We build packing lines for food, feed and building-material plants.
Several customers still stack cases and sacks by hand, and we want to offer them a column palletizing robot of our own.

1. Payload: 100 kg, gripper included.
2. Range: pick and place anywhere from 0.8 m to 2.1 m from the machine's centre, over 300 degrees round it, with the gripper's mounting face between 0.5 m and 1.9 m above the floor.
3. Rate: 380 cycles an hour at full payload. One cycle raises the load 200 mm off a conveyor, carries it through 150 degrees while rising another 350 mm, lowers it 150 mm and returns empty.
4. It must return to a taught position within 1 mm.
5. Our grippers mount to ISO 9409-1, six M10 on a 125 mm circle. They need air at 6 bar and leads for valves and sensors.
6. Supply is 400 V three-phase, 6 kW. The control cabinet is a separate contract and stands apart.
7. Floor space 1.1 m square; height no more than 3.6 m above the floor.
8. Our forklift must be able to move it. The tines are 100 by 45 mm and spread to 900 mm between centres.
9. The halls are dusty and work two shifts. Lubricant may be refilled every 90 days at most.
10. If power fails, the load must stay up. Slewing and lifting must end at mechanical stops.
11. Each robot is sold with an acceptance stand for a concrete floor and a test load of at least 75 kg. Robot, stand and test load may weigh 1,240 kg together.
12. We expect to sell 60 a year, as a middle-priced machine.
13. We are a general machine builder with machining, sheet-metal, welding and paint shops. Foundries, forges, moulders, gear makers, extruders and drive suppliers are within reach.

**Design reasoning**

## What 100 kg at arm's length does

I give the arm 2,330 mm of reach, so that it is not dead straight at 2.1 m. The payload's moment about the column is 100 × 9.81 × 2.33 = 2.3 kN m. I expect 60 kg for the forearm with its wrist, and 170 kg for the carriage, first link and elbow drive. Counting the first at the wrist and the second at the elbow, which is on the safe side, the total is 160 × 9.81 × 2.33 + 170 × 9.81 × 1.18 = 5.6 kN m.

## The column turns, and the arm folds level

The arm could slew on the carriage of a fixed column. With its axis 300 mm ahead of a 450 mm wide column, a 180 mm wide link is blocked for about 51 degrees on each side of straight back. That leaves the link 258 degrees, where a turning column gives it 330. The slew's motor and gearbox, 33 kg, would also ride on the lift. So the whole column turns, 165 degrees each way.

Elbow and wrist have vertical axes. Gravity then loads their bearings but not their motors.

The links are nearly equal, 1,180 and 1,150 mm. Folded to 145 degrees, they bring the wrist to 701 mm from the column's axis. A split of 1,500 and 830 mm would stop at 948 mm and miss the near pallet corner.

## A column sized by droop

The column is a 450 × 250 × 8 box section. With the carriage at the top, 2.14 m above the foot, picking up 100 kg tilts the plain section by 1.9 × 10⁻⁴ rad, which is 0.44 mm at the tool. A 300 × 200 × 8 tube would give about 1.0 mm, and could not carry rails 370 mm apart.

Four long blocks run on two size 30 rails, in rows 278 mm apart. With the arm straight and at rest, the moment about the rails is 4.9 kN m, so a block sees 4.9 / 0.278 / 2 = 8.8 kN against its 47.3 kN rating. Pleated bellows keep the dust off the rails.

## Lifting with a belt

A 32 mm ball screw of 20 mm lead would need 1,380 rpm for 0.46 m/s. With one end fixed and the other supported, its safe speed over 1.9 m is about 1,170 rpm. A 40 mm lead would run, but the flange of its nut is too wide for the 57 mm between column and carriage. A belt fits there. I choose an HTD 14M steel-cord belt, 55 mm wide.

A counterweight of 119 kg on the belt's back run would cut the lift's dead load from 3.2 to 2.1 kN, but with its guide rods and their spacers it would take 133 of the 1,240 kg. So the lift carries its 330 kg alone. Accelerating at 2.5 m/s², it needs 330 × (9.81 + 2.5) = 4.1 kN. The 3 kW motor gives 14.3 N m × 30 × 0.78 / 0.0668 m = 5.0 kN rated, and 9 kN peak; rising at 0.46 m/s takes 3.2 × 0.46 / 0.78 = 1.9 kW. At the motor the brake must hold 3,240 × 0.0668 / 30 = 7.2 N m; it is rated at 20 N m.

## Slewing without play at the tool

A slewing ring with 85 internal teeth carries the column and leaves its middle free for leads. An 18-tooth pinion walks round it. With a plain pinion, 0.2 mm of play at the 212.5 mm pitch radius becomes 2.2 mm at the tool. I therefore buy a split pinion, whose halves are sprung apart with 70 N m. The planetary gearbox's 3 arcmin remain; divided by 4.72 they are 0.43 mm at full reach.

The drive gives 9.55 × 28 × 4.72 × 0.9 = about 1,135 N m rated and 3,400 N m peak. For an 8.4 s cycle I estimate 1,100 N m rms and 2,220 N m peak. That is close to the motor's rating, and is to be tested.

## Elbow and wrist on their reducers' own bearings

Separate bearings under a planetary gearbox would make both drums taller. Cycloidal reducers bring main bearings with them. At the elbow the payload tilts with 1.13 kN m and the forearm with about 0.35 kN m. Lifting at 2.5 m/s² makes that 1.9 kN m; the bearings are rated at 2.15 kN m.

The elbow has 6.4 × 111 × 0.8 = 568 N m rated against an estimated 500 N m rms. The wrist has 2.4 × 59 × 0.75 = 106 N m for turning the load. The C45 tool flange has the screw circle, dowel, 80 mm recess and 160 mm rim of ISO 9409-1; on a rim of 150 mm, grippers that centre there would sit loose.

## Plate, tube and turned rings for 60 a year

Castings would need patterns for every frame. At this volume I weld S235 plate and stock tube, and machine the seats afterwards. The first link is four 8 mm plates between a milled root plate and the elbow's housing. The forearm is a 130 × 130 × 5 tube. The elbow and wrist housings are turned from tube, and the base drum is rolled.

The elbow's housing has a 20 mm wall, because the link's sides pull on it locally. With 16 mm I estimate a stress range of 59 MPa at those welds at full reach, against a fatigue limit of 66 MPa. A crack there would drop the forearm, so EN 1993-1-9 has that limit divided by 1.35, which leaves 49 MPa. Plain pull falls in step with the wall's thickness, and bending faster, so 20 mm bring the range to 59 × 16 / 20 = 47 MPa or less. For an estimate that is too near 49 MPa to show the welds safe. Before release the range has to be worked out in detail, with lifting and slewing, and the wall made thicker if it comes out above 49 MPa; then it is to be tested.

## Leads, air and oil

Leads cross the slew in a standing conduit and twist 165 degrees over 1.35 m, or 122 degrees a metre; they are rated for 180. A cable chain takes the arm's leads to the carriage, with a plug at each end, so that its leads change by themselves. Air and two tool leads end on the forearm.

The lubricator feeds four rail blocks and the ring's teeth with 0.1 ml each, every half hour: 5 × 0.1 × 48 = 24 ml a day. The 2.4 l above its low-level switch last 100 days.

## Ends of travel

Polyurethane buffers stop the lift. A lug on the column meets buffers in the base 1 degree past the slew's range. In a full-speed crash this lug bends, and it is changed through a hatch in the drum. The elbow has a changeable pin in a thick sleeve. The wrist has no hard stop.

## Standing for acceptance, and in service

The 950 mm base plate has four fork pockets with 120 × 60 mm openings, in two lines 800 mm apart. It has sixteen anchor holes for service, and sits on the welded stand with four bolts. At rest the arm tips the stand about its edge with at most 3.5 kN m, while stand, base and column, whose common centre lies less than 50 mm toward the arm, hold it down with at least 959 × 9.81 × 0.6 = 5.6 kN m. Four floor anchors take what slewing adds. The test load is a hollow steel box on a bolted hanger.

## Building and servicing it

The conduit goes into the base before the slewing ring; then the column is craned on. The head plate, lift drive, belt and carriage follow, then link, elbow drive and forearm. Before the lift motor or the belt is changed, the carriage must be let down on to its buffers.

## Check against the brief

- Payload 100 kg: to be tested. The lift and elbow drives and the elbow's tilting moment, as worked out above, are within their ratings. The slew drive, at 1,100 of 1,135 N m, and the elbow's welds, at 47 of 49 MPa, are too close to call on estimates. The elbow's bearings also take thrust and side load, which have to be added to the tilting, and the slewing ring's tilting rating is still to come from its supplier.
- Range: met, 0.70 to 2.33 m and 330 degrees; toward the ends of the 300 degrees the elbow must be bent backward. The flange works from 0.41 to 2.11 m above the floor.
- Rate: to be tested, also for motor heat. I estimate 8.4 s of motion; 380 an hour allow 9.5 s, which leaves 1.1 s for gripping and releasing.
- Return within 1 mm: to be tested. Slew and elbow gearing together can lose 0.43 + 0.33 = 0.76 mm.
- Gripper interface: met, for grippers that centre on the recess and for those that centre on the rim. Air and leads: fitted as far as the forearm; their loop across the turning wrist is to be tested with the gripper.
- 400 V: met. 6 kW: to be tested; the motors' ratings add up to 8.75 kW, but they do not all work fully at once.
- Floor space and height: met in service, 0.95 m square and 3.2 m. On its stand the robot is 3.49 m high, and the stand with its floor lugs is 1.51 m wide; the buyer has to be asked whether the 1.1 m hold for the stand too.
- Forklift: met for tine size and spread; balance on the tines is to be tested.
- Dust: to be tested. Two shifts: the lives of gearboxes, reducers and belt have yet to be worked out. Refill: met for the oil tank, 100 days; the greasing intervals of slewing ring and pillow blocks, and the oil changes of the elbow's and wrist's reducers, are to be asked of their suppliers and tested.
- Load held without power: missed, for it stays up only while the belt is whole. One belt carries the carriage, and the brake cannot hold it if that parts. Two 25 mm belts side by side must replace it, each tight enough to hold carriage, arm and load alone, with a switch that stops the robot when one parts. Of the 16 kN that the 55 mm belt is rated at, each keeps 16 × 25 / 55 = 7.3 kN for the lift's 330 × (9.81 + 2.5) = 4,062 N and its own tension, which has to be worked out.
- Stops on slew and lift: fitted; their crash energy is to be tested.
- Stand: it holds the robot at rest by the sums above; its anchors are to be tested under slewing. Test load: met, about 85 kg with its adapter; it does not prove the full payload.
- Mass 1,240 kg: missed. The pieces add up to about 1,279 kg. The 39 kg too many, and the weight of leads, tubes and oil, must come out of stand and base, whose strength and hold against tipping are then to be worked out again.
- Middle price: not costed.

The model that follows does not yet have the changes that this list asks for, and must not be released without them.

design.py (build123d, millimetres) builds the pieces and their assembly, and ends with product, the parts list, where each made piece names the folder of its shop programs. Its other words: bodies: what moves as one, the first standing still; joins: how the copies of a body hold; joints: a tree, each at 0 in the pose drawn; stops: copies that meet at the end of a range; couples: gears, screws, belts and cables; cables: drawn only; order: each copy with the way it comes from, and how far; show: about six seconds of the product at work; stands: false if it is held, hung or bolted down; mounted: what a wall, door or bench holds; slings: cloth or cord fast to two bodies; yearly: how many are made in a year; spec: the ratings, loads, sizes and flows of such a product; drives: what moves each axis; tools: tool points with their payload. Part 1 of 6:

FILE: design.py
"""Column palletizing robot: slewing column, belt lift, elbow and wrist, on its test stand with a test weight."""
import math
from collections import namedtuple
from functools import cache

from build123d import *


BASE_TURN = -34
STAND_W, STAND_H, DECK_T = 1300, 280, 8
POST, POST_WALL, TOP_RAIL_H, FOOT_RAIL_H = 100, 3, 60, 80
POST_H = STAND_H - DECK_T
POST_AT, STAND_RAIL_L, STRUT_H = (STAND_W - POST) / 2, STAND_W - 2 * POST, POST_H - TOP_RAIL_H - FOOT_RAIL_H
DECK_HOLE_AT, ANCHOR_HOLE = 540, 18
DECK_OPENING = 700  # under the base plate
TAB_W, TAB_L, TAB_T, TAB_HOLE_X, TAB_HOLE_Y = 105, 200, 12, 72, 60
SHIM_W, SHIM_T, SHIM_EDGE = 100, 6, 25
CORNER_W, CORNER_T = 150, 20  # plates under the deck that take the base bolts
PLATE_W, PLATE_T, PLATE_HOLE_AT = 950, 20, 448  # four bolts on the test stand; in service it is grouted, and anchored at all sixteen holes
PLATE_BORE, PLATE_FLAT = 520, 215  # under the drum, with a flat toward the port
FLOOR_D, FLOOR_T, FLOOR_FLAT, FLOOR_DRAIN = 528, 2, 222, 12  # this sheet closes the drum from below
PLATE_Z = STAND_H + SHIM_T
POCKET_W, POCKET_H, POCKET_L, POCKET_WALL, POCKET_X, POCKET_Y = 130, 70, 140, 5, 345, 400
DRUM_D, DRUM_T, DRUM_Z, DRUM_TOP, DRUM_RING_BORE, DRUM_RING_T = 660, 10, PLATE_Z + PLATE_T, 600, 612, 4
SEAM = 1  # root gap of a rolled shell
SEAT_BORE, SEAT_T, SEAT_Z, SEAT_PILOT_D, PILOT_H = 404, 22, 553, 452, 3  # it rests on the ribs
SEAT_D = DRUM_D - 2 * DRUM_T  # the drum's seam stays open until the ring is in; the drum is then drawn tight round it, and the root gap takes up the difference
GUTTER, GUTTER_DEEP, GUTTER_THREAD = (410, 444), 10, 10  # under the ring's teeth; it leads their spent oil to a bottle behind the hatch
BOTTLE, BOTTLE_NECK, BOTTLE_WALL, BOTTLE_Y = (146, 36, 125), (24, 12), 1.5, 283  # 0.6 l, emptied when the lubricator is filled
RIB_COUNT, RIB_T, RIB_FOOT, RIB_HEAD, RIB_NOTCH = 9, 10, 55, 85, 20
PORT_W, PORT_H, PORT_T, PORT_RIM, PORT_Y, PORT_Z, PORT_PLATE_T = 190, 180, 25, 18, 302, 438, 4  # connector port, above the forks' lane
PORT_PLATE_H = PORT_H - 2  # the plates lie between the lips of the drum's windows, with room for paint
HATCH_TURN = 80  # from the port to the hatch through which the stop lug is changed
PORT_SOCKETS, SOCKET_CUT, SOCKET_PITCH, AIR_INLET_AT = [(50, 8), (-50, 8)], (86, 35, 6), (103, 32), (0, -52)  # size 16B bulkhead housings, upright
LEVER_W, LEVER_REACH, LEVER_T, LEVER_PIVOT, LEVER_TOP = 57, 63, 2, (22, 16), 34  # a locking lever at each end of a housing
SOCKET_BODY, HOOD_H, HOOD_MOUTH = (93, 43, 29), 66, (70, 69)  # the side-entry hood's gland ends here
# The leads cross the slew inside a corrugated conduit NW 48, which stands still and clear of the floor. They are gripped at both of its ends,
# and twist in it by 165 degrees in 1.35 m; they are rated for 180 degrees a metre
DUCT_D, DUCT_WALL, DUCT_BORE, DUCT_R, DUCT_Z, DUCT_FROM, DUCT_TO, DUCT_STRAIGHT, DUCT_BEND = 54.5, 1.4, 47, 220, 356, 145, 340, 45, 120
DUCT_CORNERS = [(DUCT_R, 70, DUCT_Z), (-20, 210, DUCT_Z), (0, 0, 520)]  # from the end of its arc, under the lug's sweep, to the slew's axis
DUCT_FLANGE, DUCT_PITCH, DUCT_HUB, DUCT_STOP = (92, 9), 76, (66, 36), 12  # its swivel flanges cover the two rubber entries
GUIDE_W, GUIDE_T, GUIDE_HOLE, GUIDE_TURNS = 76, 6, 56, (210, 270, 330)  # they hold the conduit down
STRAIN_W, STRAIN_T, STRAIN_TOP, BUNDLE_RINGS = 100, 6, 70, (7.5, 18.5)  # grips the leads behind the sockets
EARTH_AT, TAG_T, TAG_L = (0, 56), 1, 24  # earth screw on the strain plate
# The slew's stop, 1 degree past its range: the buffers take the drive's peak torque and a run-on at 20 degrees a second.
# In a faster crash the tapered lug bends at 50 kN, takes the 2.3 kJ of full speed and load, and is changed
STOP_TURN, STOP_R, STOP_T, STOP_H, STOP_NOSE, STOP_Z, SLEW_BUFFER = 210, 185, 30, 80, 28, 484, (50, 15, 10, 14)
LUG_R, LUG_T, LUG_SIDE = 172, 25, [(12, 0), (12, 45), (24, 121), (34, 136)]  # half widths and heights
LUG_PLATE_W, LUG_PLATE_T, LUG_PLATE_R, LUG_SCREWS = 124, 20, (140, 206), [(r, s * 49) for r in (155, 185) for s in (-1, 1)]
ZERO_D, SLEW_ZERO_D, SLEW_ZERO_Z = 6, 8, 580  # a two-pin gauge lines up a hole on each side of a joint, to set its zero
DRUM_ZERO, FLANGE_ZERO, ELBOW_ZERO, WRIST_ZERO = 47, -43, 45, 90

# ---- J1: slewing ring with internal teeth, pinion, planetary gearbox
RING_D, RING_RACE, RING_H, RING_STEP, RING_BOLTS, RING_OUTER_PCD, RING_INNER_PCD, RING_SINK = 606, 520, 60, 10, 16, 570, 476, 17
RING_BALL, RING_BALLS = 20, 64
MODULE, RING_TEETH, PINION_TEETH, BACKLASH, PINION_W, PINION_BORE, PINION_KEY = 5, 85, 18, 0.1, 55, 40, 12
PINION_Y, PINION_KEYWAY, KEYWAY_R = MODULE * (RING_TEETH - PINION_TEETH) / 2, 23.3, 0.5
# The pinion is split. Its sprung half bears on the other flanks with 70 N m, 330 N m at the column, which is more than the ring's friction; so the mesh has no lost motion
SPRUNG_W, SPRUNG_GAP, PINION_HUB = 15, 0.2, 64
PLANET_RATIO, PLANET_W, PLANET_PILOT, PLANET_PCD, PLANET_FLANGE, PLANET_H, PLANET_NECK = 28, 142, 130, 165, 15, 190, 30
PLANET_SEAT, PLANET_SEAT_DEEP = (156, 156, 31.5), 2  # milled on the welded column
MESH_SET = 0.5  # the gearbox slides this far each way in its seat, to leave the keyed half 0.2 mm of play at the ring's marked tightest tooth
END_WASHER_D, END_WASHER_T = 60, 6

# ---- Column
FLANGE_D, FLANGE_T, FLANGE_Z, CABLE_HOLE = 620, 25, 620, 80
SIGHT_D, SIGHT_R, SIGHT_TURNS, DRIP_TURN = 50, 228, (52, 140), 62  # plugged holes over the ring's screws and teeth, and the teeth's oil inlet
COLUMN_W, COLUMN_D, COLUMN_WALL, COLUMN_R = 450, 250, 8, 20
COLUMN_FRONT, COLUMN_Z, COLUMN_TOP = -170, FLANGE_Z + FLANGE_T, 3075
COLUMN_BACK, COLUMN_Y, COLUMN_L = COLUMN_FRONT + COLUMN_D, COLUMN_FRONT + COLUMN_D / 2, COLUMN_TOP - COLUMN_Z
BACK_X, BACK_Z = 135, 835  # the leads leave the column's back through a socket on each side
HAND_HOLE, HOLE_R, COVER_RIM, COVER_SCREW_OUT = (120, 70), 10, 15, 7  # covered openings in the arm
LEADS = {"elbow power": 11, "wrist power": 9, "lift power": 12, "slew power": 12, "elbow encoder": 7, "wrist encoder": 7, "lift encoder": 7, "slew encoder": 7,
         "tool A": 6, "tool B": 6, "lubricator": 7, "low switch": 5, "high switch": 5, "air": 8}  # diameters, which also set their places in the bundle
OIL_LINES = {"elbow oil": 6, "wrist oil": 6, "rail oil": 4, "slew oil": 4}
CHAIN_LANES = {"air": -35.5, "elbow power": -25, "elbow encoder": -15, "wrist power": -6, "wrist encoder": 3, "tool A": 10.5, "tool B": 17.5, "rail oil": 23.5, "wrist oil": 29.5, "elbow oil": 36.5}
RIGHT_LANES = {"slew encoder": -26, "slew power": -14, "lubricator": -3, "lift encoder": 7, "lift power": 20, "slew oil": 38}
BACK_LANES = {name: x + lane for x, lanes in ((-BACK_X, CHAIN_LANES), (BACK_X, RIGHT_LANES)) for name, lane in lanes.items()}
RIGHT_GLAND = {"slew power": (-6.2, 0), "lift power": (6.2, 0), "slew encoder": (-3.7, -10), "lift encoder": (3.7, -10), "lubricator": (0, 9)}  # places in the plug's gland
EYE_T, EYE_R, EYE_HOLE, EYE_OUT, EYE_Z = 16, 38, 45, 77, 2968
HEAD_W, HEAD_T, HEAD_FRONT, HEAD_BACK, HEAD_NOTCH = 516, 20, -285, 170, (110, 20)
HEAD_Z = COLUMN_TOP + HEAD_T
HEAD_BLOCK = (35, 40, 30)
HEAD_SCREWS = [(s * (COLUMN_W / 2 - COLUMN_WALL - HEAD_BLOCK[0] / 2), y) for s in (-1, 1) for y in (-130, 40)]

# ---- J2 guides: size 30 profile rails with long blocks
RAIL_X, RAIL_L, RAIL_Z, RAIL_PITCH, RAIL_HOLES = 185, 2280, 1920, 80, 29
RAIL_W, RAIL_H, RAIL_WAIST, RAIL_SINK = 28, 26, 20.5, 12
BLOCK_W, BLOCK_L, BLOCK_STEEL, BLOCK_H, BLOCK_GAP, BLOCK_PITCH, BLOCK_DEEP, BLOCK_ROWS = 60, 120.4, 93, 45, 6, (60, 40), 10, 278
NIPPLE_L, NIPPLE_Z = 12, 35
PAD_W, PAD_T, PAD_SHOULDER, PAD_L = 40, 12, 3, RAIL_L + 10
RAIL_SEAT = COLUMN_FRONT - PAD_T
RAIL_SCREWS = [(k - (RAIL_HOLES - 1) / 2) * RAIL_PITCH for k in range(RAIL_HOLES)]
BUFFER_X, BUFFER_OUT, BUFFER_D, BUFFER_H, BUFFER_STROKE, BUFFER_BLOCK, STRIKER = 112, 30, 40, 25, 9, (44, 52, 25), (40, 30, 40)
STRIKER_HOLES = [(-10, 0), (10, 0)]
SWITCH_X, SWITCH_SIZE, SWITCH_PITCH, SWITCH_LEAD, SWITCH_HOLE = 144, (18, 36, 30), 20, 35, 15  # the low switch is on the left, the high one on the right
# Both leads leave the column near its foot; the high one is clipped up the column's face, behind the bellows
LEAD_CLIP_W, LEAD_CLIP_T, LEAD_CLIP_LINER, LEAD_CLIP_SCREW, LEAD_CLIP_END, LEAD_CLIP_Z, LEAD_CLIP_PITCH, LEAD_CLIPS = 12, 0.8, 1.5, 11.5, 17.5, 1010, 375, 6
SWITCH_TRIP = 16  # a striker passes its switch, 3 mm away, this far before the buffer and 3 mm past the working stroke of 1,700

# ---- Carriage
CARRIAGE_W, CARRIAGE_H, CARRIAGE_T, CARRIAGE_Z = 470, 400, 20, 1810  # carriage and root plate are milled from 25 mm plate
CARRIAGE_BACK = RAIL_SEAT - BLOCK_H
ROOT_FACE = CARRIAGE_BACK - 2 * CARRIAGE_T
CARRIAGE_LOW, CARRIAGE_TOP = CARRIAGE_Z - CARRIAGE_H / 2, CARRIAGE_Z + CARRIAGE_H / 2
BAR_H, BAR_T, MID_BAR_W, BAR_GAP = 75, 20, 124, 2
INNER_X, OUTER_X, DOWEL_X = 150, 218, 120  # screw columns; heights below are from the carriage's middle
BAR_ROW, SUNK_ROWS, PROUD_ROWS, LOW_ROW = 145, (18, -28), (102, -85), -155
MID_BAR_SCREWS = [(-42, 188), (42, 188)]
EDGE_W, EDGE_H, EDGE_T = 40, 255, 3
ROOT_TOP = CARRIAGE_H / 2 - BAR_H
SUNK_SCREWS = [(s * INNER_X, z) for s in (-1, 1) for z in SUNK_ROWS]
PROUD_SCREWS = [(s * INNER_X, z) for s in (-1, 1) for z in (*PROUD_ROWS, LOW_ROW)] + [(s * OUTER_X, LOW_ROW) for s in (-1, 1)]
EDGE_SCREWS = [(s * OUTER_X, z) for s in (-1, 1) for z in SUNK_ROWS + PROUD_ROWS]
BAR_SCREWS = [(s * x, BAR_ROW) for s in (-1, 1) for x in (INNER_X, OUTER_X)]
ROOT_DOWELS = [(-DOWEL_X, -70), (DOWEL_X, -70)]
OIL_HOLE, OIL_HOLES = 12, [(-66, -20), (66, -20)]  # the blocks' oil tubes leave the link here
BLOCKS = [(s * RAIL_X, t * BLOCK_ROWS / 2) for s in (-1, 1) for t in (-1, 1)]
BLOCK_SCREWS = [(x + s * BLOCK_PITCH[1] / 2, z + t * BLOCK_PITCH[0] / 2) for x, z in BLOCKS for s in (-1, 1) for t in (-1, 1)]

# ---- Bellows
BELLOWS_W, BELLOWS_FRONT, BELLOWS_BACK, SHELF_Z, UPPER_PLEATS, LOWER_PLEATS = 474, -262, -188, 765, 29, 30
PLY, PLEAT_SHUT = 36, 2.4  # a pleat is two plies, and opens to 64; shut, it is four layers of 0.4 cloth at its corners and a 0.8 stiffener
SKIN = 0.8
FRAME_T, FRAME_BAND, FRAME_SIDE, FRAME_SCREWS_X = 4, 35, 21, (-150, 0, 150)
FRAME_SCREW_Y = CARRIAGE_BACK - CARRIAGE_T / 2
UPPER_BELLOWS_L, LOWER_BELLOWS_L = COLUMN_TOP - CARRIAGE_TOP - 2 * FRAME_T, CARRIAGE_LOW - FRAME_T - SHELF_Z
# The lift meets its buffers, and these give their whole stroke, before a bellows is shut
LIFT_UP, LIFT_DOWN = (int(length - pleats * PLEAT_SHUT - BUFFER_STROKE) for length, pleats in ((UPPER_BELLOWS_L, UPPER_PLEATS), (LOWER_BELLOWS_L, LOWER_PLEATS)))
LOW_BLOCK_Z, HIGH_BLOCK_Z = CARRIAGE_LOW - LIFT_DOWN - BUFFER_H - BUFFER_BLOCK[2], CARRIAGE_TOP + LIFT_UP + BUFFER_H

# ---- J2 drive: HTD 14M steel-cord belt, hidden under guard and bellows
BELT_PITCH, BELT_W, BELT_BACK, BELT_LAND, TOOTH_H, TOOTH_W, PULLEY_TEETH, RUN_TEETH = 14, 55, 2.5, 1.4, 5.6, 9.6, 30, 168
PULLEY_R = PULLEY_TEETH * BELT_PITCH / (2 * math.pi)
PULLEY_W, PULLEY_RIM_D, PULLEY_RIM_T, GROOVE_D, GROOVE_DEEP = 60, 144, 3, 10, 5.8
BELT_BLOCK_T, CLAMP_W, CLAMP_T, END_TEETH, CLAMP_PITCH = 25, 100, 15, 17, (84, 50)  # the end clamp takes eight teeth of each end
END_CLAMP_L = END_TEETH * BELT_PITCH + 2
PILLOW_H, PILLOW_L, PILLOW_W, PILLOW_PITCH, PILLOW_FOOT, RISER_H = 47.6, 167, 48, 127, 18, 55  # UCP207
PILLOW_SEAT, PILLOW_RIM, PILLOW_SHORT, PILLOW_LONG, PILLOW_GRUB, PILLOW_SLOT = 72, 46.1, 17.5, 25.4, 18.4, (21, 17)
LIFT_Y, LIFT_Z = CARRIAGE_BACK + BELT_BLOCK_T + BELT_BACK + PULLEY_R, HEAD_Z + RISER_H + PILLOW_H
IDLER_Z, UPPER_END_Z, LOWER_END_Z = (LIFT_Z - teeth * BELT_PITCH for teeth in (RUN_TEETH, 90, 99))
END_CLAMP_Z = (UPPER_END_Z + LOWER_END_Z) / 2
SHAFT_D, SHAFT_FROM, KEY_W, KEY_H, PULLEY_KEY_L, WORM_KEY_L, KEY_DEEP, HUB_D = 35, -94, 10, 8, 90, 125, 5, 56
IDLER_W, IDLER_BEARING, AXLE_L, SPACER_D = 62, (25, 52, 15), 72, 32  # toothed and flanged like the drive pulley, on 6205 bearings
FORK_T, FORK_R, FORK_H, FORK_SCREW_X, FORK_PITCH, FORK_TRAVEL, FORK_TO, WINDOW = 8, 10, 120, 74, 60, 20, 88, (112, 160)
JACK_BLOCK, JACK_PAD, JACK_OUT, JACK_GAP, JACK_L = (30, 28, 20), (26, 16, 12), 15, 20, 60  # two screws push the idler down to tension the belt; their gaps are set equal within 0.2 mm
WORM_X, WORM_W, WORM_L, WORM_LOW, WORM_HIGH, WORM_CENTRES, WORM_RATIO, STAGE_RATIO, STAGE_L = 162, 130, 206, 100, 135, 90, 15, 2, 54
WORM_HUB = 140
PILLOW_X, SHAFT_TO = WORM_X - WORM_HUB / 2 - PILLOW_LONG, WORM_X + WORM_HUB / 2 - 1
# The gearbox rides on the lift shaft alone; its motor bracket is the torque arm, and floats between two rubber rings
MOUNT_W, MOUNT_H, MOUNT_T, MOUNT_FOOT, GUSSET_H, GUSSET_T = 190, 375, 12, 125, 180, 10
MOUNT_Y, LIFT_MOTOR_Z = LIFT_Y + WORM_L / 2 + STAGE_L, LIFT_Z + 2 * WORM_CENTRES
TORQUE_Y, TORQUE_RING, TORQUE_SLEEVE_D, TORQUE_HOLE = 80, (50, 15), 18, 24
CASE_HOLES, CASE_SPACER_D, TUBE_BORE = [(-50, -50), (50, -50)], 25, 13
GUARD_W, GUARD_T, GUARD_R, GUARD_FRONT, GUARD_BACK, GUARD_H, GUARD_DROP, GUARD_FOOT, GUARD_SLOT = 80, 2, 3, -295, -42, 210, 21, 32, 62
GUARD_SCREWS = [(s * 24, GUARD_BACK + 20) for s in (-1, 1)]
LUBE_AT, LUBE_EARS, LUBE_OUTLETS = (-152, -248), [(-40, 58), (40, 58)], (-18, -6, 6, 18)
LUBE_BLOCKS, LUBE_VALVES, LUBE_INLET = (-42, -14, 14), (-42, 14), (0, 37, 17)  # two of the three blocks carry the reducers' valves
# The lubricator hangs on the column's back, where it is filled from the floor
TANK, TANK_WALL, PUMP_Z, PUMP_LID, PUMP_FLANGE, PUMP_EARS = (156, 136, 163), 3, 1580, (170, 150, 14), (6, 64), [(-70, 46), (70, 46)]
PUMP_MOTOR_AT, PUMP_OUTLET, PUMP_BOX_AT, PUMP_BOX, FILLER_AT = (-10, 50), (46, 40, 30), (36, 112), (44, 50, 44), (-46, 115)

# ---- Cable chain and tray
CHAIN_X, CHAIN_W, CHAIN_T, CHAIN_R, CHAIN_LINKS, CHAIN_LINK_L, CHAIN_BACK = -290, 90, 44, 125, 29, 58, -88
# The moving end stands behind its bracket on spacers, so that the forearm passes it until 151.7 degrees, beyond the end of the elbow's buffer
BRACKET_Y, CHAIN_SPACER = -510, (12, 2.5, 90)
CHAIN_FRONT = BRACKET_Y + CHAIN_SPACER[2] + CHAIN_T / 2
CHAIN_FIXED_Z, CHAIN_MOVING_Z, CHAIN_END_L, CHAIN_END_T, CHAIN_PITCH = 2060, 1635, 70, 6, (70, 23)
CHAIN_WALL, CHAIN_PIN = 2, 10
CHAIN_FLAT = CHAIN_BACK - CHAIN_FRONT - 2 * CHAIN_R  # it hangs wider than its least bend
CHAIN_LOOP_Z = (CHAIN_FIXED_Z + CHAIN_MOVING_Z + math.pi * CHAIN_R + CHAIN_FLAT - CHAIN_LINKS * CHAIN_LINK_L) / 2  # 22 mm of its moving leg are left at the low buffers
TRAY_W, TRAY_D, TRAY_T, TRAY_R, TRAY_Z, TRAY_TOP, TRAY_BAR, TRAY_BAR_Z = 100, 57, 2, 2, 837, 2135, (110, 60, 6), (900, 1470, 2040)
TRAY_Y = CHAIN_BACK + CHAIN_T / 2 + TRAY_T
CHAIN_SCREW_Z, BRACKET_SCREW_Z = CHAIN_FIXED_Z + 45, CHAIN_MOVING_Z + 45
CAP_H, CAP_D, CAP_Z, CAP_FRONT, CAP_SCREWS_Y, CAP_SCREW_Z, CLINCH_HOLE = 73, 90, 2120, -160, (-86, -108), 2127, 5.4
BRACKET_T, BRACKET_R, BRACKET_H, BRACKET_Z, BRACKET_TIP, BRACKET_FOOT, BRACKET_SCREWS = 6, 8, 104, 1698, -358, 76, [(55, -30), (55, 30)]
SADDLES, SADDLE_PITCH, SADDLE_H, LEAD_Y = [(s * BACK_X, z) for s in (-1, 1) for z in (1350, 1900, 2450, 2950)], 110, 34, 100  # behind the column, split on the leads' line

# ---- First link and elbow
LINK_L, LINK_W, LINK_T, LINK_Z, LINK_ROOT_H, LINK_SLOPE = 1180, 180, 8, 1645, 245, 8
LINK_SOCKET_AT, LINK_HOLE_AT, LINK_HOLE_D, WEB_Y, WEB_HOLE, LINK_GLAND_Y, LINK_HAND_Y, GLAND_HOLE = (-375, 1728), (-325, 1778), 20, -680, 100, -830, -935, 32
MANIFOLD_AT, MANIFOLD, MANIFOLD_PITCH, METERS, METER_L = (-325, 1855), (76, 14, 14), 64, (-21, -7, 7, 21), 26
# The elbow's stop is touched at 145.7 degrees; by 150.9 the sleeve has given 17 mm and taken the 670 J of full speed and load, against two bulkheads in the forearm
PIN_AT, PIN_D, PIN_PLAY, PIN_HEAD, PIN_SLEEVE, STAY_W, STAY_T, STAY_Z = 222, 50, 0.4, (60, 8), (120, 100), 100, 12, 1712
BULKHEADS, BULKHEAD_T, BULKHEAD_PLAY = (168, 208), 8, 0.4
ELBOW_D, ELBOW_COVER_D, ELBOW_Z, ELBOW_H, ELBOW_FLANGE_D, ELBOW_FLANGE_PCD, ELBOW_LEAD_Z = 273, 265, 1637, 150, 312, 290, 1750
ELBOW_WALL = 20  # thick, so that the housing stays round where the link's sides are welded to it
LEAD_HOLE, LEAD_GRIP, ELBOW_GRIP, ADAPTER_RIM = 32, 10, ELBOW_WALL + 2, 15  # the plugs pass these holes, and slit grommets close them
# The adapters slide over the reducers' O-rings on a lead-in of 20 degrees, which is 0.4 mm wider a side than the ring
SPIGOT_H, O_RING_GROOVE, O_RING_LEAD, O_RING_ANGLE = 8.5, (3, 6.5), 2.5, 20
LID_THREAD, LID_HOLE, DRAIN_SEAT, DRAIN_RING = 12, 12.5, 5, (14, 10.2, 1)  # bulkhead fittings M12 x 1 in the lids; copper rings DIN 7603 under the drain plugs
TUBE_CLEAN, RING_PLAY, SEAT_STEP = 3, 0.2, 2  # raw tube is bored out this much, to a shoulder, for the ring that is welded into it
ELBOW_TOP, LID_T, COVER_T, FLANGE_RING_T, COVER_RING_T, COVER_SCREWS, LID_RING_W, LID_SCREWS = 1950, 3, 2, 6, 5, 6, 16, 12

# ---- Forearm and wrist
ELBOW_TURN, WRIST_TURN, ELBOW_SWING, SLEW_SWING = -14, -10, 145, 165  # forearm and weight from +x; travel each way
FOREARM_L, FOREARM_W, FOREARM_WALL, FOREARM_R, FOREARM_TOP = 1150, 130, 5, 9, 1632
BOSS_D, BOSS_WALL, BOSS_H, BOSS_HEAD_T, BOSS_CAP_T, CAP_SCREWS = 200, 14, 136, 22, 4, 4
AIR_BOSS_D, AIR_THREAD, AIR_PITCH = 28, 16, 1.5  # bosses let into the forearm for the air fittings
GLAND_AT, GROMMET_AT, TEE_AT, COUPLER_AT, HOSE_POST_AT, HOSE_POST = (388, 0), (430, 12), (680, -10), (942, 30), (975, 20), (26, 4, 150)
GLAND_PLATE_AT, GLAND_PLATE, GLAND_PLATE_T, GLAND_OPENING, GLAND_PLATE_PITCH = 405, (130, 90), 5, (96, 62), (114, 74)
POST_ROD_AT, POST_ROD, CLIP_Z = 359, (8, 136), 1765  # the stay that holds the conduit upright
FOREARM_HANDS = (680, 960)  # hand holes in the far side
TIE_BORE, TIE_W, TIE_T, TIE_TAIL, COIL_TIE_BORE, POST_TIE_Z = 14, 4.8, 1.2, 330, 36, 1767
PARKED_PLUG_H, PARKING_D, PARKING_PITCH, PARKING_L = 40, 20, 1.5, 14  # thread in the post's mouth
WRIST_D, WRIST_WALL, WRIST_Z, WRIST_H, WRIST_FLANGE_D, WRIST_FLANGE_PCD, WRIST_LEAD_Z = 180, 6, 1473, 195, 222, 204, 1580
COLLAR_D, COLLAR_H, NECK_D, WRIST_COVER_D, WRIST_TOP, WRIST_FACE, WRIST_VENT = 187, 15, 178, 166, 1750, 1470, (60, -24)
STUD_TURN, STUD_Z = -10, 1717  # earth stud for a gripper, in the side of the wrist's cover
TOOL_D, TOOL_T, TOOL_NECK_D, TOOL_NECK_H, TOOL_PCD, TOOL_SCREWS, TOOL_RECESS = 160, 14, 100, 20, 125, 6, (80, 6)
TOOL_Z = WRIST_FACE - TOOL_NECK_H - TOOL_T

# ---- Test weight
LOAD_W, LOAD_D, LOAD_H, LOAD_WALL, LOAD_LID_T = 320, 274, 307, 20, 10
TOOL_PLATE_T, HANGER_T, HANGER_H, HANGER_WALL, HANGER_D, HANGER_WEB_Y, HANGER_WINDOW, HANGER_HOLE = 12, 10, 99, 12, 260, 85, (110, 62), 150
LOAD_BOLTS = [(s * x, t * 112) for s in (-1, 1) for t in (-1, 1) for x in (70, 95, 120)]
HANGER_Z = TOOL_Z - TOOL_PLATE_T - HANGER_T - HANGER_H

# ---- Bought drives, to their catalogue sizes. lead: the plugs point along the shaft (-1), outward (0) or rearward (1)
Servo = namedtuple("Servo", "frame pilot pcd screw shaft reach key flange stack brake encoder lead")
SLEW_SERVO = Servo(130, 110, 145, 8, 22, 55, 8, 12, 190, 50, 40, 1)
LIFT_SERVO = Servo(130, 110, 145, 8, 22, 55, 8, 12, 215, 55, 40, 0)
ELBOW_SERVO = Servo(130, 110, 145, 8, 22, 55, 8, 12, 115, 35, 32, -1)
WRIST_SERVO = Servo(80, 70, 90, 6, 19, 35, 6, 10, 95, 35, 32, -1)
# Heights count from the output face: seat is the case flange's underside, motor the servo's face
Reducer = namedtuple("Reducer", "ratio spigot rim pcd screw screws low seat flange height motor output out_pcd out_screw out_screws dowel pilot oil vent servo")
ELBOW_GEAR = Reducer(111, 190, 222, 206, 8, 12, 5, 30, 15, 84, 115, 150, 110, 10, 8, 10, 60, (-79, 0), (0, 79), ELBOW_SERVO)
WRIST_GEAR = Reducer(59, 124, 145, 135, 5, 12, 3, 21, 10, 62, 88, 98, 60, 8, 6, 6, 32, (0, 49), (0, -49), WRIST_SERVO)

# ---- Metric fasteners
PITCH = {4: 0.7, 5: 0.8, 6: 1, 8: 1.25, 10: 1.5, 12: 1.75, 14: 2, 16: 2}
CLEAR = {4: 4.5, 5: 5.5, 6: 6.6, 8: 9, 10: 11, 12: 13.5, 14: 15.5, 16: 17.5}
HEAD = {4: 7, 5: 8.5, 6: 10, 8: 13, 10: 16, 12: 18, 16: 24}
SINK = {8: (15, 9), 10: (18, 11), 12: (20, 13)}
HEXAGON = {6: (10, 4, 5.2), 8: (13, 5.3, 6.8), 12: (18, 7.5, 10.8), 14: (21, 8.8, 12.8), 16: (24, 10, 14.8)}  # across flats, head, nut
WASHER = {8: (8.4, 16, 1.6), 10: (10.5, 20, 2), 12: (13, 24, 2.5), 14: (15, 28, 2.5), 16: (17, 30, 3)}
LEAD_IN, FIT, SLIP = 0.8, 0.04, 0.02
TOOL_PLAY = 0.12  # of the tool flange's spigot, so that it goes in together with the dowel; the screws hold it by friction
SEAT_PLAY = 0.15  # of a reducer in its seat, which is milled on the weldment; the screws hold it by friction

LOW, HIGH = (Align.CENTER, Align.CENTER, Align.MIN), (Align.CENTER, Align.CENTER, Align.MAX)
CORNERS = [(-1, -1), (1, -1), (1, 1), (-1, 1)]
FRONT, REAR, RIGHT, LEFT, DOWN = Rot(90, 0, 0), Rot(-90, 0, 0), Rot(0, 90, 0), Rot(0, -90, 0), Rot(180, 0, 0)  # where a piece's z points
SIDEWAYS = Location(Plane.YZ)  # a piece's x along y, its y up


def polar(r, degrees):
    return r * math.cos(math.radians(degrees)), r * math.sin(math.radians(degrees))


def circle_of(pcd, count, start=0):
    return [polar(pcd / 2, start + k * 360 / count) for k in range(count)]


def grid(dx, dy, x=0, y=0):
    return [(x + s * dx / 2, y + t * dy / 2) for s, t in CORNERS]


def border(half):
    """Sixteen places, evenly round a square."""
    return [(i * half / 2, j * half / 2) for i in range(-2, 3) for j in range(-2, 3) if 2 in (abs(i), abs(j))]


def turned(places, degrees):
    return [tuple(Vector(place).rotate(Axis.Z, degrees))[:2] for place in places]


def radial(degrees, z):
    """A frame on the axis whose z points outward."""
    return Rot(0, 0, degrees) * Pos(0, 0, z) * RIGHT


def cover_screws(opening, x=0, y=0):
    return grid(*[size + 2 * COVER_SCREW_OUT for size in opening], x, y)


def in_round(name):
    """A lead's place across the bundle: the three thickest lie in the middle, the others round them."""
    order = sorted(LEADS, key=LEADS.get, reverse=True)
    return (circle_of(2 * BUNDLE_RINGS[0], 3, 60) + circle_of(2 * BUNDLE_RINGS[1], len(order) - 3))[order.index(name)]


def holes(places, d, top, depth, face=Location()):
    """Cuts holes into the part in hand, from the height top downward; face turns them to another side."""
    with Locations(*[face * Pos(x, y, top) for x, y in places]):
        Cylinder(d / 2, depth, align=HIGH, mode=Mode.SUBTRACT)


def blind_threads(places, d, top, depth, face=Location()):
    holes(places, d, top, depth, face)
    holes(places, d - PITCH[d], top, depth + 3 * PITCH[d], face)


def counterbores(places, d, top, depth, face=Location()):
    holes(places, CLEAR[d], top, depth, face)
    holes(places, SINK[d][0], top, SINK[d][1], face)


def countersinks(places, d, top):
    with Locations(*[(x, y, top) for x, y in places]):
        CounterSinkHole(CLEAR[d] / 2, 1.12 * d, counter_sink_angle=90)


def window(outline, at, top, depth, face=Location()):
    """Cuts a rounded opening (width, height, radius) as holes() does."""
    with BuildSketch(Plane(face * Pos(*at, top))) as sketch:
        RectangleRounded(*outline)
    extrude(sketch.sketch, -depth, mode=Mode.SUBTRACT)


def chamfered(outline, size=LEAD_IN):
    """A counter-clockwise outline (radius, height) with its outer corners broken."""
    points = []
    for a, b, c in zip(outline[-1:] + outline[:-1], outline, outline[1:] + outline[:1]):
        before, after = Vector(*b) - Vector(*a), Vector(*c) - Vector(*b)
        if b[0] and before.cross(after).Z > 0 and abs(before.dot(after)) < 1e-6:
            points += [tuple(Vector(*b) + step)[:2] for step in (-before.normalized() * size, after.normalized() * size)]
        else:
            points.append(b)
    return points


def section(outline):
    with BuildSketch(Plane.XZ) as sketch:
        Polygon(*outline, align=None)
    return sketch.sketch


def ring_outline(outer, bore, height):
    return chamfered([(bore / 2, 0), (outer / 2, 0), (outer / 2, height), (bore / 2, height)])


def annulus(outer, bore):
    with BuildSketch() as sketch:
        Circle(outer / 2)
        Circle(bore / 2, mode=Mode.SUBTRACT)
    return sketch.sketch


def box_section(w, h, wall, r):
    with BuildSketch() as sketch:
        RectangleRounded(w, h, r)
        RectangleRounded(w - 2 * wall, h - 2 * wall, r - wall, mode=Mode.SUBTRACT)
    return sketch.sketch


def box_tube(w, h, wall, length):
    with BuildPart() as tube:
        extrude(box_section(w, h, wall, 2 * wall), length)
    return tube.part


def rolled_shell(d, t, height):
    """A rolled cylinder whose welded seam lies toward +y."""
    gap = math.degrees(SEAM / (d / 2))
    with BuildPart() as shell:
        with BuildSketch(Plane.XZ.rotated((0, 0, 90 + gap / 2))):
            Polygon((d / 2 - t, 0), (d / 2, 0), (d / 2, height), (d / 2 - t, height), align=None)
        revolve(axis=Axis.Z, revolution_arc=360 - gap)
    return shell.part


def folded(corners, t, r):
    """The section of a strip, t thick, that follows these corners of its middle line with bends of inner radius r."""
    with BuildSketch() as sketch:
        with BuildLine():
            FilletPolyline(*corners, radius=r + t / 2)
        trace(line_width=t)
    return sketch.sketch.clean()


def gear_outline(teeth, tip, root, thicker, start):
    """Involute teeth of 20 degrees between the radii root and tip; the first points to start."""
    pitch, pressure = MODULE * teeth / 2, math.radians(20)
    base = pitch * math.cos(pressure)

    def half(r):
        lean = math.acos(min(base / r, 1))
        return math.degrees((math.pi * MODULE / 2 + thicker) / (2 * pitch) + math.tan(pressure) - pressure - math.tan(lean) + lean)

    foot = max(base, root)
    radii = [foot + (tip - foot) * k / 4 for k in range(5)]
    with BuildSketch() as sketch:
        with BuildLine():
            for k in range(teeth):
                mid, step = start + k * 360 / teeth, 360 / teeth
                for s in (-1, 1):
                    Spline(*[polar(r, mid + s * half(r)) for r in radii])
                    if root < base:
                        Line(polar(root, mid + s * half(root)), polar(base, mid + s * half(base)))
                ThreePointArc(polar(tip, mid - half(tip)), polar(tip, mid), polar(tip, mid + half(tip)))
                ThreePointArc(polar(root, mid + half(root)), polar(root, mid + step / 2), polar(root, mid + step - half(root)))
        make_face()
        if root < base:
            fillet([corner for corner in sketch.vertices() if abs(Vector(corner).length - root) < 0.01], 0.52 * MODULE)
    return sketch.sketch


# ======== Standard parts
def hex_socket(across, top, depth):
    with BuildSketch(Plane.XY.offset(top)) as sketch:
        RegularPolygon(across / 2, 6, major_radius=False)
    extrude(sketch.sketch, -depth, mode=Mode.SUBTRACT)


def shank(d, length):
    return [(0, -length), (d / 2 - 0.5, -length), (d / 2, 0.5 - length)]


@cache
def make_cap_screw(d, length):  # ISO 4762
    with BuildPart() as screw:
        revolve(section([*shank(d, length), (d / 2, 0), (HEAD[d] / 2, 0), (HEAD[d] / 2, 0.9 * d), (HEAD[d] / 2 - 0.1 * d, d), (0, d)]), Axis.Z)
        hex_socket(0.8 * d, d, 0.55 * d)
    return screw.part


@cache
def make_flat_screw(d, length):  # ISO 10642
    with BuildPart() as screw:
        revolve(section([*shank(d, length), (d / 2, -0.62 * d), (1.12 * d, 0), (0, 0)]), Axis.Z)
        hex_socket(0.6 * d, 0, 0.4 * d)
    return screw.part


@cache
def make_button_screw(d, length):  # ISO 7380
    r = {4: 3.8, 5: 4.75, 6: 5.25}[d]
    with BuildPart() as screw:
        revolve(section([*shank(d, length), (d / 2, 0), (r, 0), (r, 0.1 * d), (0.8 * r, 0.35 * d), (0.42 * r, 0.55 * d), (0, 0.55 * d)]), Axis.Z)
        hex_socket(0.6 * d, 0.55 * d, 0.33 * d)
    return screw.part


def hexagon(across, height, z=0):
    with BuildSketch(Plane.XY.offset(z)) as sketch:
        RegularPolygon(across / 2, 6, major_radius=False)
    extrude(sketch.sketch, height)


@cache
def make_hex_bolt(d, length):  # ISO 4017
    with BuildPart() as bolt:
        revolve(section([*shank(d, length), (d / 2, 0), (0, 0)]), Axis.Z)
        hexagon(*HEXAGON[d][:2])
    return bolt.part


@cache
def make_nut(d, thin=False):  # ISO 4032, ISO 4035
    with BuildPart() as nut:
        hexagon(HEXAGON[d][0], d / 2 if thin else HEXAGON[d][2])
        Hole(d / 2)
    return nut.part


@cache
def make_lock_nut(d):  # ISO 7040
    across, _, height = HEXAGON[d]
    with BuildPart() as nut:
        hexagon(across, height)
        with Locations((0, 0, height)):
            Cone(0.47 * across, 0.4 * across, 0.3 * d, align=LOW)
        Hole(d / 2)
    return nut.part


def make_clinch_nut():  # M4
    with BuildPart() as nut:
        Cylinder(3.95, 2, align=LOW)
        Cylinder(CLINCH_HOLE / 2, 0.9, align=HIGH)
        Hole(2)
    return nut.part


def make_earth_tag():
    with BuildPart() as tag:
        Cylinder(6, TAG_T, align=LOW)
        Box(6, 12, TAG_T, align=(Align.CENTER, Align.MIN, Align.MIN))
        with Locations(Pos(0, 10, 3.2) * REAR):
            Cylinder(3, TAG_L - 10, align=LOW)  # crimp barrel
        Hole(3.2)
    return tag.part


@cache
def make_washer(d):  # ISO 7089
    bore, outer, t = WASHER[d]
    with BuildPart() as washer:
        extrude(annulus(outer, bore), t)
    return washer.part


@cache
def make_dowel(d, length):  # ISO 2338
    with BuildPart() as pin:
        Cylinder(d / 2, length, align=LOW)
        chamfer(pin.edges().filter_by(GeomType.CIRCLE), d / 10)
    return pin.part


def make_set_screw():  # ISO 4026 M8x6
    with BuildPart() as screw:
        revolve(section([*shank(8, 6), (4, 0), (0, 0)]), Axis.Z)
        hex_socket(4, 0, 3)
    return screw.part


def make_key(length):  # DIN 6885 A
    with BuildPart() as key:
        with BuildSketch():
            SlotOverall(length, KEY_W)
        extrude(amount=KEY_H)
    return key.part


def make_drain_plug():  # DIN 908 M10x1
    with BuildPart() as plug:
        revolve(section([*shank(10, 8), (5, 0), (7, 0), (7, 3), (0, 3)]), Axis.Z)
        hex_socket(5, 3, 5)
    return plug.part


def make_sleeve(d, bore, length):
    with BuildPart() as sleeve:
        extrude(annulus(d, bore), length)
    return sleeve.part


def make_cable_tie(bore=TIE_BORE):
    with BuildPart() as tie:
        extrude(annulus(bore + 2 * TIE_T, bore), TIE_W / 2, both=True)
        with Locations((bore / 2, 0, 0)):
            Box(6, 6, TIE_W + 2, align=(Align.MIN, Align.CENTER, Align.CENTER))
    return tie.part


LEAD_CLIP_H = LEADS["high switch"] / 2 + LEAD_CLIP_LINER + LEAD_CLIP_T  # of the lead's axis


def make_lead_clip():
    """The lead runs along y, and the screw is at +x."""
    with BuildPart() as clip:
        Box(LEAD_CLIP_END, LEAD_CLIP_W, 2 * LEAD_CLIP_T, align=(Align.MIN, Align.CENTER, Align.MIN))
        fillet(clip.edges().filter_by(Axis.Z).group_by(Axis.X)[-1], 0.4 * LEAD_CLIP_W)
        with Locations(Pos(0, 0, LEAD_CLIP_H) * FRONT * Rot(0, 0, 180)):
            Cylinder(LEAD_CLIP_H - 0.1, LEAD_CLIP_W)
            Cylinder(LEADS["high switch"] / 2, LEAD_CLIP_W, mode=Mode.SUBTRACT)
        holes([(LEAD_CLIP_SCREW, 0)], 5.3, 2 * LEAD_CLIP_T, 2 * LEAD_CLIP_T)
    return clip.part


def make_buffer(d, height, stud, length):
    """A rubber stop on a threaded stud."""
    with BuildPart() as buffer:
        Cylinder(d / 2, height, align=LOW)
        fillet(buffer.edges().sort_by(Axis.Z)[-1], d / 10)
        Cylinder(stud / 2, length, align=HIGH)
    return buffer.part


def make_bearing_ring(outer):
    bore, d, width = IDLER_BEARING
    with BuildPart() as ring:
        extrude(annulus(d, 33.7) if outer else annulus(33.6, bore), width)
    return ring.part


def make_fitting(thread, length, across, nose, height, bore, tube=0):
    """A gland, push-in fitting or coupler: thread, hexagon and round nose, open right through; a tube of this size ends in it."""
    with BuildPart() as fitting:
        Cylinder(nose / 2, height, align=LOW)
        chamfer(fitting.edges().sort_by(Axis.Z)[-1], nose / 16)
        hexagon(across, 0.3 * across)
        Cylinder(thread / 2, length, align=HIGH)
        Hole(bore / 2)
        if tube:
            holes([(0, 0)], tube + 0.1, height, height - 4)
    return fitting.part


def make_air_coupler():
    with BuildPart() as coupler:
        Cylinder(9, 105, align=LOW)
        hexagon(22, 12)
        with Locations((0, 0, 45)):
            Cylinder(12, 28, align=LOW)  # sleeve
        hexagon(19, 14, 82)
        Cylinder(AIR_THREAD / 2, AIR_THREAD, align=HIGH)
        holes([(0, 0)], 14.2, 105, 20)
    return coupler.part


def make_air_tee():
    with BuildPart() as tee:
        hexagon(22, 7)
        Cylinder(AIR_THREAD / 2, AIR_THREAD, align=HIGH)
        Cylinder(8, 14, align=LOW)
        with Locations(Pos(0, 0, 20) * FRONT):
            Cylinder(11, 56)
        holes([(0, -20)], 14.2, 28, 36, REAR)
        holes([(0, 20)], 8, 28, 5, FRONT)  # socket of the plug in the spare port
        holes([(0, 0)], 8.2, 20, 20 + AIR_THREAD)
    return tee.part


def grommet_outline(hole, wall, bore):
    r = hole / 2
    return section([(bore / 2, -wall - 2), (r, -wall - 2), (r + 1, -wall), (r, -wall), (r, 0), (r + 3, 0), (r + 3, 3), (bore / 2, 3)])


def make_grommet(hole, wall, bore=None):
    with BuildPart() as grommet:
        revolve(grommet_outline(hole, wall, hole - 4 if bore is None else bore), Axis.Z)
    return grommet.part


def make_bundle_entry(wall):
    """Closes a cable hole and grips each lead in a way of its own; the bundle runs toward -z."""
    with BuildPart() as entry:
        revolve(grommet_outline(CABLE_HOLE + 0.6, wall, 0), Axis.Z)
        for name, d in LEADS.items():
            u, v = in_round(name)
            holes([(-u, v)], d, 3, wall + 5)
    return entry.part


DUCT_SCREWS = grid(DUCT_PITCH, DUCT_PITCH)


def make_duct_flange():
    """The conduit's corrugation snaps into its hub, and is free to turn there."""
    (side, t), (hub, height) = DUCT_FLANGE, DUCT_HUB
    with BuildPart() as flange:
        with BuildSketch():
            RectangleRounded(side, side, 6)
        extrude(amount=t)
        Cylinder(hub / 2, height, align=LOW)
        Cylinder(CABLE_HOLE / 2 + 4, 4, align=LOW, mode=Mode.SUBTRACT)  # over the rubber entry
        Hole(DUCT_BORE / 2)
        holes([(0, 0)], DUCT_D + 0.1, height, height - DUCT_STOP)
        chamfer(flange.edges().group_by(Axis.Z)[-1], 2)
        holes(DUCT_SCREWS, CLEAR[5], t, t)
    return flange.part


def duct_path():
    """From the strain plate's flange round the drum, and up to the foot flange's."""
    start, end = (Rot(0, 0, turn) * Pos(DUCT_R, 0, DUCT_Z) for turn in (DUCT_FROM, DUCT_TO))
    with BuildLine() as path:
        Line((start * Pos(0, DUCT_STOP - DUCT_STRAIGHT)).position, start.position)
        ThreePointArc(start.position, (*polar(DUCT_R, (DUCT_FROM + DUCT_TO) / 2), DUCT_Z), end.position)
        FilletPolyline(end.position, *[Vector(corner).rotate(Axis.Z, DUCT_TO) for corner in DUCT_CORNERS], (0, 0, FLANGE_Z - DUCT_STOP), radius=DUCT_BEND)
    return path.wire()


def make_duct():
    path = duct_path()
    with BuildPart() as duct:
        sweep(Plane(path @ 0, z_dir=path % 0) * annulus(DUCT_D, DUCT_D - 2 * DUCT_WALL), path)
    return duct.part


def make_oil_bottle():
    (w, d, h), (neck, neck_h), t = BOTTLE, BOTTLE_NECK, BOTTLE_WALL
    with BuildPart() as bottle:
        for inset, mode in ((0, Mode.ADD), (t, Mode.SUBTRACT)):
            with BuildSketch(Plane.XY.offset(inset)):
                RectangleRounded(w - 2 * inset, d - 2 * inset, 8 - inset)
            extrude(amount=h - 2 * inset, mode=mode)
            with Locations((0, 0, h - inset)):
                Cylinder(neck / 2 - inset, neck_h + inset, align=LOW, mode=mode)
    return bottle.part


def make_tool_lead_entry():
    with BuildPart() as entry:
        revolve(grommet_outline(LEAD_HOLE, GLAND_PLATE_T, 0), Axis.Z)
        holes([(0, -4), (0, 4)], LEADS["tool A"], 3, GLAND_PLATE_T + 5)
    return entry.part

def make_conduit_clip():
    """Round the conduit, at the origin, and its stay."""
    r, stay = 13.2, POST_ROD[0] / 2
    with BuildPart() as clip:
        for grow, mode in ((1, Mode.ADD), (0, Mode.SUBTRACT)):
            x, big, small = -r - stay, r + grow, stay + grow
            lean = math.degrees(math.acos((big - small) / x))
            with BuildSketch():
                Circle(big)
                with Locations((x, 0)):
                    Circle(small)
                Polygon(polar(big, lean), Vector(x, 0) + polar(small, lean), Vector(x, 0) + polar(small, -lean), polar(big, -lean), align=None)
            extrude(amount=5, both=True, mode=mode)
        with Locations(Pos(-6, -r - 4.5, 0) * RIGHT):
            Cylinder(4.4, 26)  # worm screw
    return clip.part


def make_tool_plug():
    """The round coupling that both tool leads end in; it is screwed into the hose post until a gripper is fitted."""
    r, nose = PARKING_D / 2, 2 - PARKING_L
    with BuildPart() as body:
        revolve(section([(0, -2), (r - 2, -2), (r - 2, nose), (r, nose), (r, 0), (13, 0), (13, 28), (10, 32), (10, PARKED_PLUG_H), (0, PARKED_PLUG_H)]), Axis.Z)
        with Locations((r - 2, 0, -2)):
            Box(2, 2, 8, align=HIGH)  # key
    return body.part


def make_anchor():
    # Only what stands above the floor; the 70 mm with the wedge lie in the concrete
    with BuildPart() as anchor:
        Cylinder(6, 42, align=LOW)
    return anchor.part


def make_socket():
    """Size 16B bulkhead housing with its insert and its two locking levers, shut; the leads leave at the back."""
    x, z = LEVER_PIVOT
    with BuildPart() as socket:
        with BuildSketch():
            RectangleRounded(113, 43, 4)
        extrude(amount=4)
        with BuildSketch():
            RectangleRounded(*SOCKET_BODY[:2], 5)
        extrude(amount=SOCKET_BODY[2])
        Box(SOCKET_CUT[0] - 6, SOCKET_CUT[1] - 4, 16, align=HIGH)
        with Locations((0, 0, SOCKET_BODY[2])):
            Box(84, 34, 12, align=HIGH, mode=Mode.SUBTRACT)
        holes([(9 * (i - 3.5), 5 * j) for i in range(8) for j in (-1, 1)], 3, 17, 8)
        holes(grid(*SOCKET_PITCH), CLEAR[4], 4, 4)
        for s, t in CORNERS:
            with BuildSketch(Plane.XZ.offset(t * (LEVER_W - LEVER_T) / 2)):
                Polygon((s * (x - 6), z - 5), (s * (x + 6), z - 5), (s * LEVER_REACH, LEVER_TOP - 10), (s * LEVER_REACH, LEVER_TOP), (s * x, LEVER_TOP + 6), (s * (x - 6), LEVER_TOP), align=None)
            extrude(amount=LEVER_T / 2, both=True)
            with Locations(Pos(s * x, t * SOCKET_BODY[1] / 2, z) * (REAR if t > 0 else FRONT)):
                Cylinder(3, (LEVER_W - SOCKET_BODY[1]) / 2, align=LOW)  # pivot
        with Locations(*[(s * (LEVER_REACH - LEVER_T / 2), 0, LEVER_TOP) for s in (-1, 1)]):
            Box(LEVER_T, LEVER_W, 10, align=HIGH)  # grips
    return socket.part


def make_hood():
    """It stands on its socket, with the socket's origin; the gland points along x."""
    length, width, z = SOCKET_BODY
    with BuildPart() as hood:
        with BuildSketch(Plane.XY.offset(z)):
            RectangleRounded(length, width, 5)
        extrude(amount=HOOD_H)
        chamfer(hood.edges().group_by(Axis.Z)[-1], 3)
        with Locations((0, 0, z)):
            Box(83, 33, 11, align=HIGH)  # insert
        with Locations(Pos(HOOD_MOUTH[0], 0, HOOD_MOUTH[1]) * RIGHT):
            Cylinder(20, 25, align=HIGH)
            Cylinder(15.5, 20, align=HIGH, mode=Mode.SUBTRACT)
    return hood.part


def make_manifold():
    """Its four metering units point toward -y, its inlet toward -x."""
    length, h, t = MANIFOLD
    with BuildPart() as manifold:
        Box(length, h, t, align=LOW)
        with Locations(*[Pos(x, -h / 2, t / 2) * FRONT for x in METERS]):
            Cylinder(5, METER_L, align=LOW)
        with Locations(Pos(-length / 2, 0, t / 2) * LEFT):
            Cylinder(5, 12, align=LOW)
        holes([(-MANIFOLD_PITCH / 2, 0), (MANIFOLD_PITCH / 2, 0)], CLEAR[4], t, t)
    return manifold.part


def make_limit_switch():
    with BuildPart() as switch:
        Box(*SWITCH_SIZE, align=LOW)
        chamfer(switch.edges().filter_by(Axis.Z), 1.5)
        holes([(0, -SWITCH_PITCH / 2), (0, SWITCH_PITCH / 2)], CLEAR[4], SWITCH_SIZE[2], SWITCH_SIZE[2])
    return switch.part


def saddle_half(height):
    """One half of a cable saddle: it stands on its back, and its trough is open upward."""
    with BuildPart() as half:
        Box(SADDLE_PITCH + 16, 20, height, align=LOW)
        with BuildSketch(Plane.XZ):
            with Locations((0, height)):
                SlotOverall(SADDLE_PITCH - 14, 15)
        extrude(amount=10, both=True, mode=Mode.SUBTRACT)
        holes([(-SADDLE_PITCH / 2, 0), (SADDLE_PITCH / 2, 0)], CLEAR[6], height, height)
    return half.part


def make_saddle():
    return saddle_half(LEAD_Y - COLUMN_BACK)


def make_saddle_cap():
    return saddle_half(SADDLE_H - (LEAD_Y - COLUMN_BACK))


# ======== Servo motors: the flange's face on z = 0, the shaft toward -z, the plugs on the +x side
def servo_body(m):
    with BuildSketch() as sketch:
        Rectangle(m.frame, m.frame)
        Rectangle(*[m.pcd - HEAD[m.screw] - 2] * 2, rotation=45, mode=Mode.INTERSECT)
    return sketch.sketch


def plug_place(m, encoder):
    """Where the lead leaves the power or the encoder plug."""
    z = m.flange + m.stack + (m.brake + m.encoder / 2 if encoder else -0.16 * m.frame)
    return m.frame * (0.63 if m.lead else 0.8), m.frame * (0.11 if encoder else -0.11), z + m.lead * 0.24 * m.frame


def servo_plug(m, encoder):
    x, y, end = plug_place(m, encoder)
    z, r = end - m.lead * 0.24 * m.frame, m.frame * (0.075 if encoder else 0.1)
    with Locations(((x + m.frame / 2 - 2) / 2, y, z)):
        Box(x - m.frame / 2 + 2, 2 * r, 2 * r)
    if m.lead:
        with Locations((x, y, (z + end - m.lead * r) / 2)):
            Cylinder(0.96 * r, abs(end - z) + r)


def make_servo_stator(m):
    with BuildPart() as stator:
        with BuildSketch():
            Rectangle(m.frame, m.frame)
            Circle(m.pcd / 2 + 1.2 * m.screw, mode=Mode.INTERSECT)
        extrude(amount=m.flange)
        extrude(servo_body(m), m.flange + m.stack)
        Cylinder(m.pilot / 2, 4, align=HIGH)
        servo_plug(m, False)
        holes([(0, 0)], 0.52 * m.frame, m.stack, m.stack - m.flange)
        holes([(0, 0)], m.shaft + 0.2, m.flange + m.stack, m.flange + m.stack + 4)
        holes(circle_of(m.pcd, 4, 45), CLEAR[m.screw], m.flange, m.flange)
    return stator.part


def make_servo_rotor(m):
    with BuildPart() as rotor:
        revolve(section([*shank(m.shaft, m.reach), (m.shaft / 2, m.flange + 1), (m.frame / 4, m.flange + 1), (m.frame / 4, m.stack - 1), (m.shaft / 2, m.stack - 1),
                         (m.shaft / 2, m.flange + m.stack + m.brake + 8), (0, m.flange + m.stack + m.brake + 8)]), Axis.Z)
        with Locations((m.shaft / 2, 0, -m.reach / 2 - 4)):
            Box(5, m.key, m.reach - 14)  # key
    return rotor.part


def make_servo_brake(m):
    with BuildPart() as brake:
        extrude(Pos(0, 0, m.flange + m.stack) * servo_body(m), m.brake)
        chamfer(brake.edges().group_by(Axis.Z)[0], 1)
        holes([(0, 0)], m.shaft + 1, m.flange + m.stack + m.brake, m.brake)
    return brake.part


def make_servo_encoder(m):
    z = m.flange + m.stack + m.brake
    with BuildPart() as encoder:
        extrude(Pos(0, 0, z) * servo_body(m), m.encoder)
        chamfer(encoder.edges().group_by(Axis.Z)[-1], 3)
        servo_plug(m, True)
        holes([(0, 0)], 0.6 * m.frame, z + m.encoder - 8, m.encoder - 8)
        with Locations((0, 0, z + m.encoder - 8)):
            Cylinder(0.22 * m.frame, m.encoder - 17, align=HIGH)  # reading head over the shaft's end
    return encoder.part


def motor_bore(m, face, where=Location()):
    """The keyed bore that takes a servo whose flange lies at the height face."""
    holes([(0, 0)], m.shaft, face, m.reach + 1, where)
    with Locations(where * Pos(m.shaft / 2, 0, face)):
        Box(5.6, m.key, m.reach + 1, align=HIGH, mode=Mode.SUBTRACT)


# ======== Cycloidal reducers of elbow and wrist: the output face on z = 0, looking down
def reducer_levels(g):
    """Heights of seal, lower main bearing, the two discs and upper main bearing."""
    return [g.height * share for share in (0.1, 0.22, 0.4, 0.58, 0.76, 0.94)]


def output_dowel(g):
    return polar(g.out_pcd / 2, 180 / g.out_screws)


def make_reducer_case(g):
    top, r, bore = g.seat + g.flange, g.spigot / 2, g.output / 2 + 4
    (low, high), end, neck = [top + z for z in O_RING_GROOVE], top + SPIGOT_H, bore + 1.5 + g.screw / 3
    with BuildPart() as case:
        revolve(section([(bore, g.low + 1), (r - 1, g.low + 1), (r, g.low + 2), (r, g.seat), (g.rim / 2, g.seat), (g.rim / 2, top), (r, top),
                         (r, low), (r - 2, low), (r - 2, high), (r, high), (r, end - 0.5), (r - 0.5, end), (neck, end), (neck, g.height), (bore, g.height)]), Axis.Z)
        holes(circle_of(g.pcd, g.screws, 15), CLEAR[g.screw], top, g.flange)
    return case.part
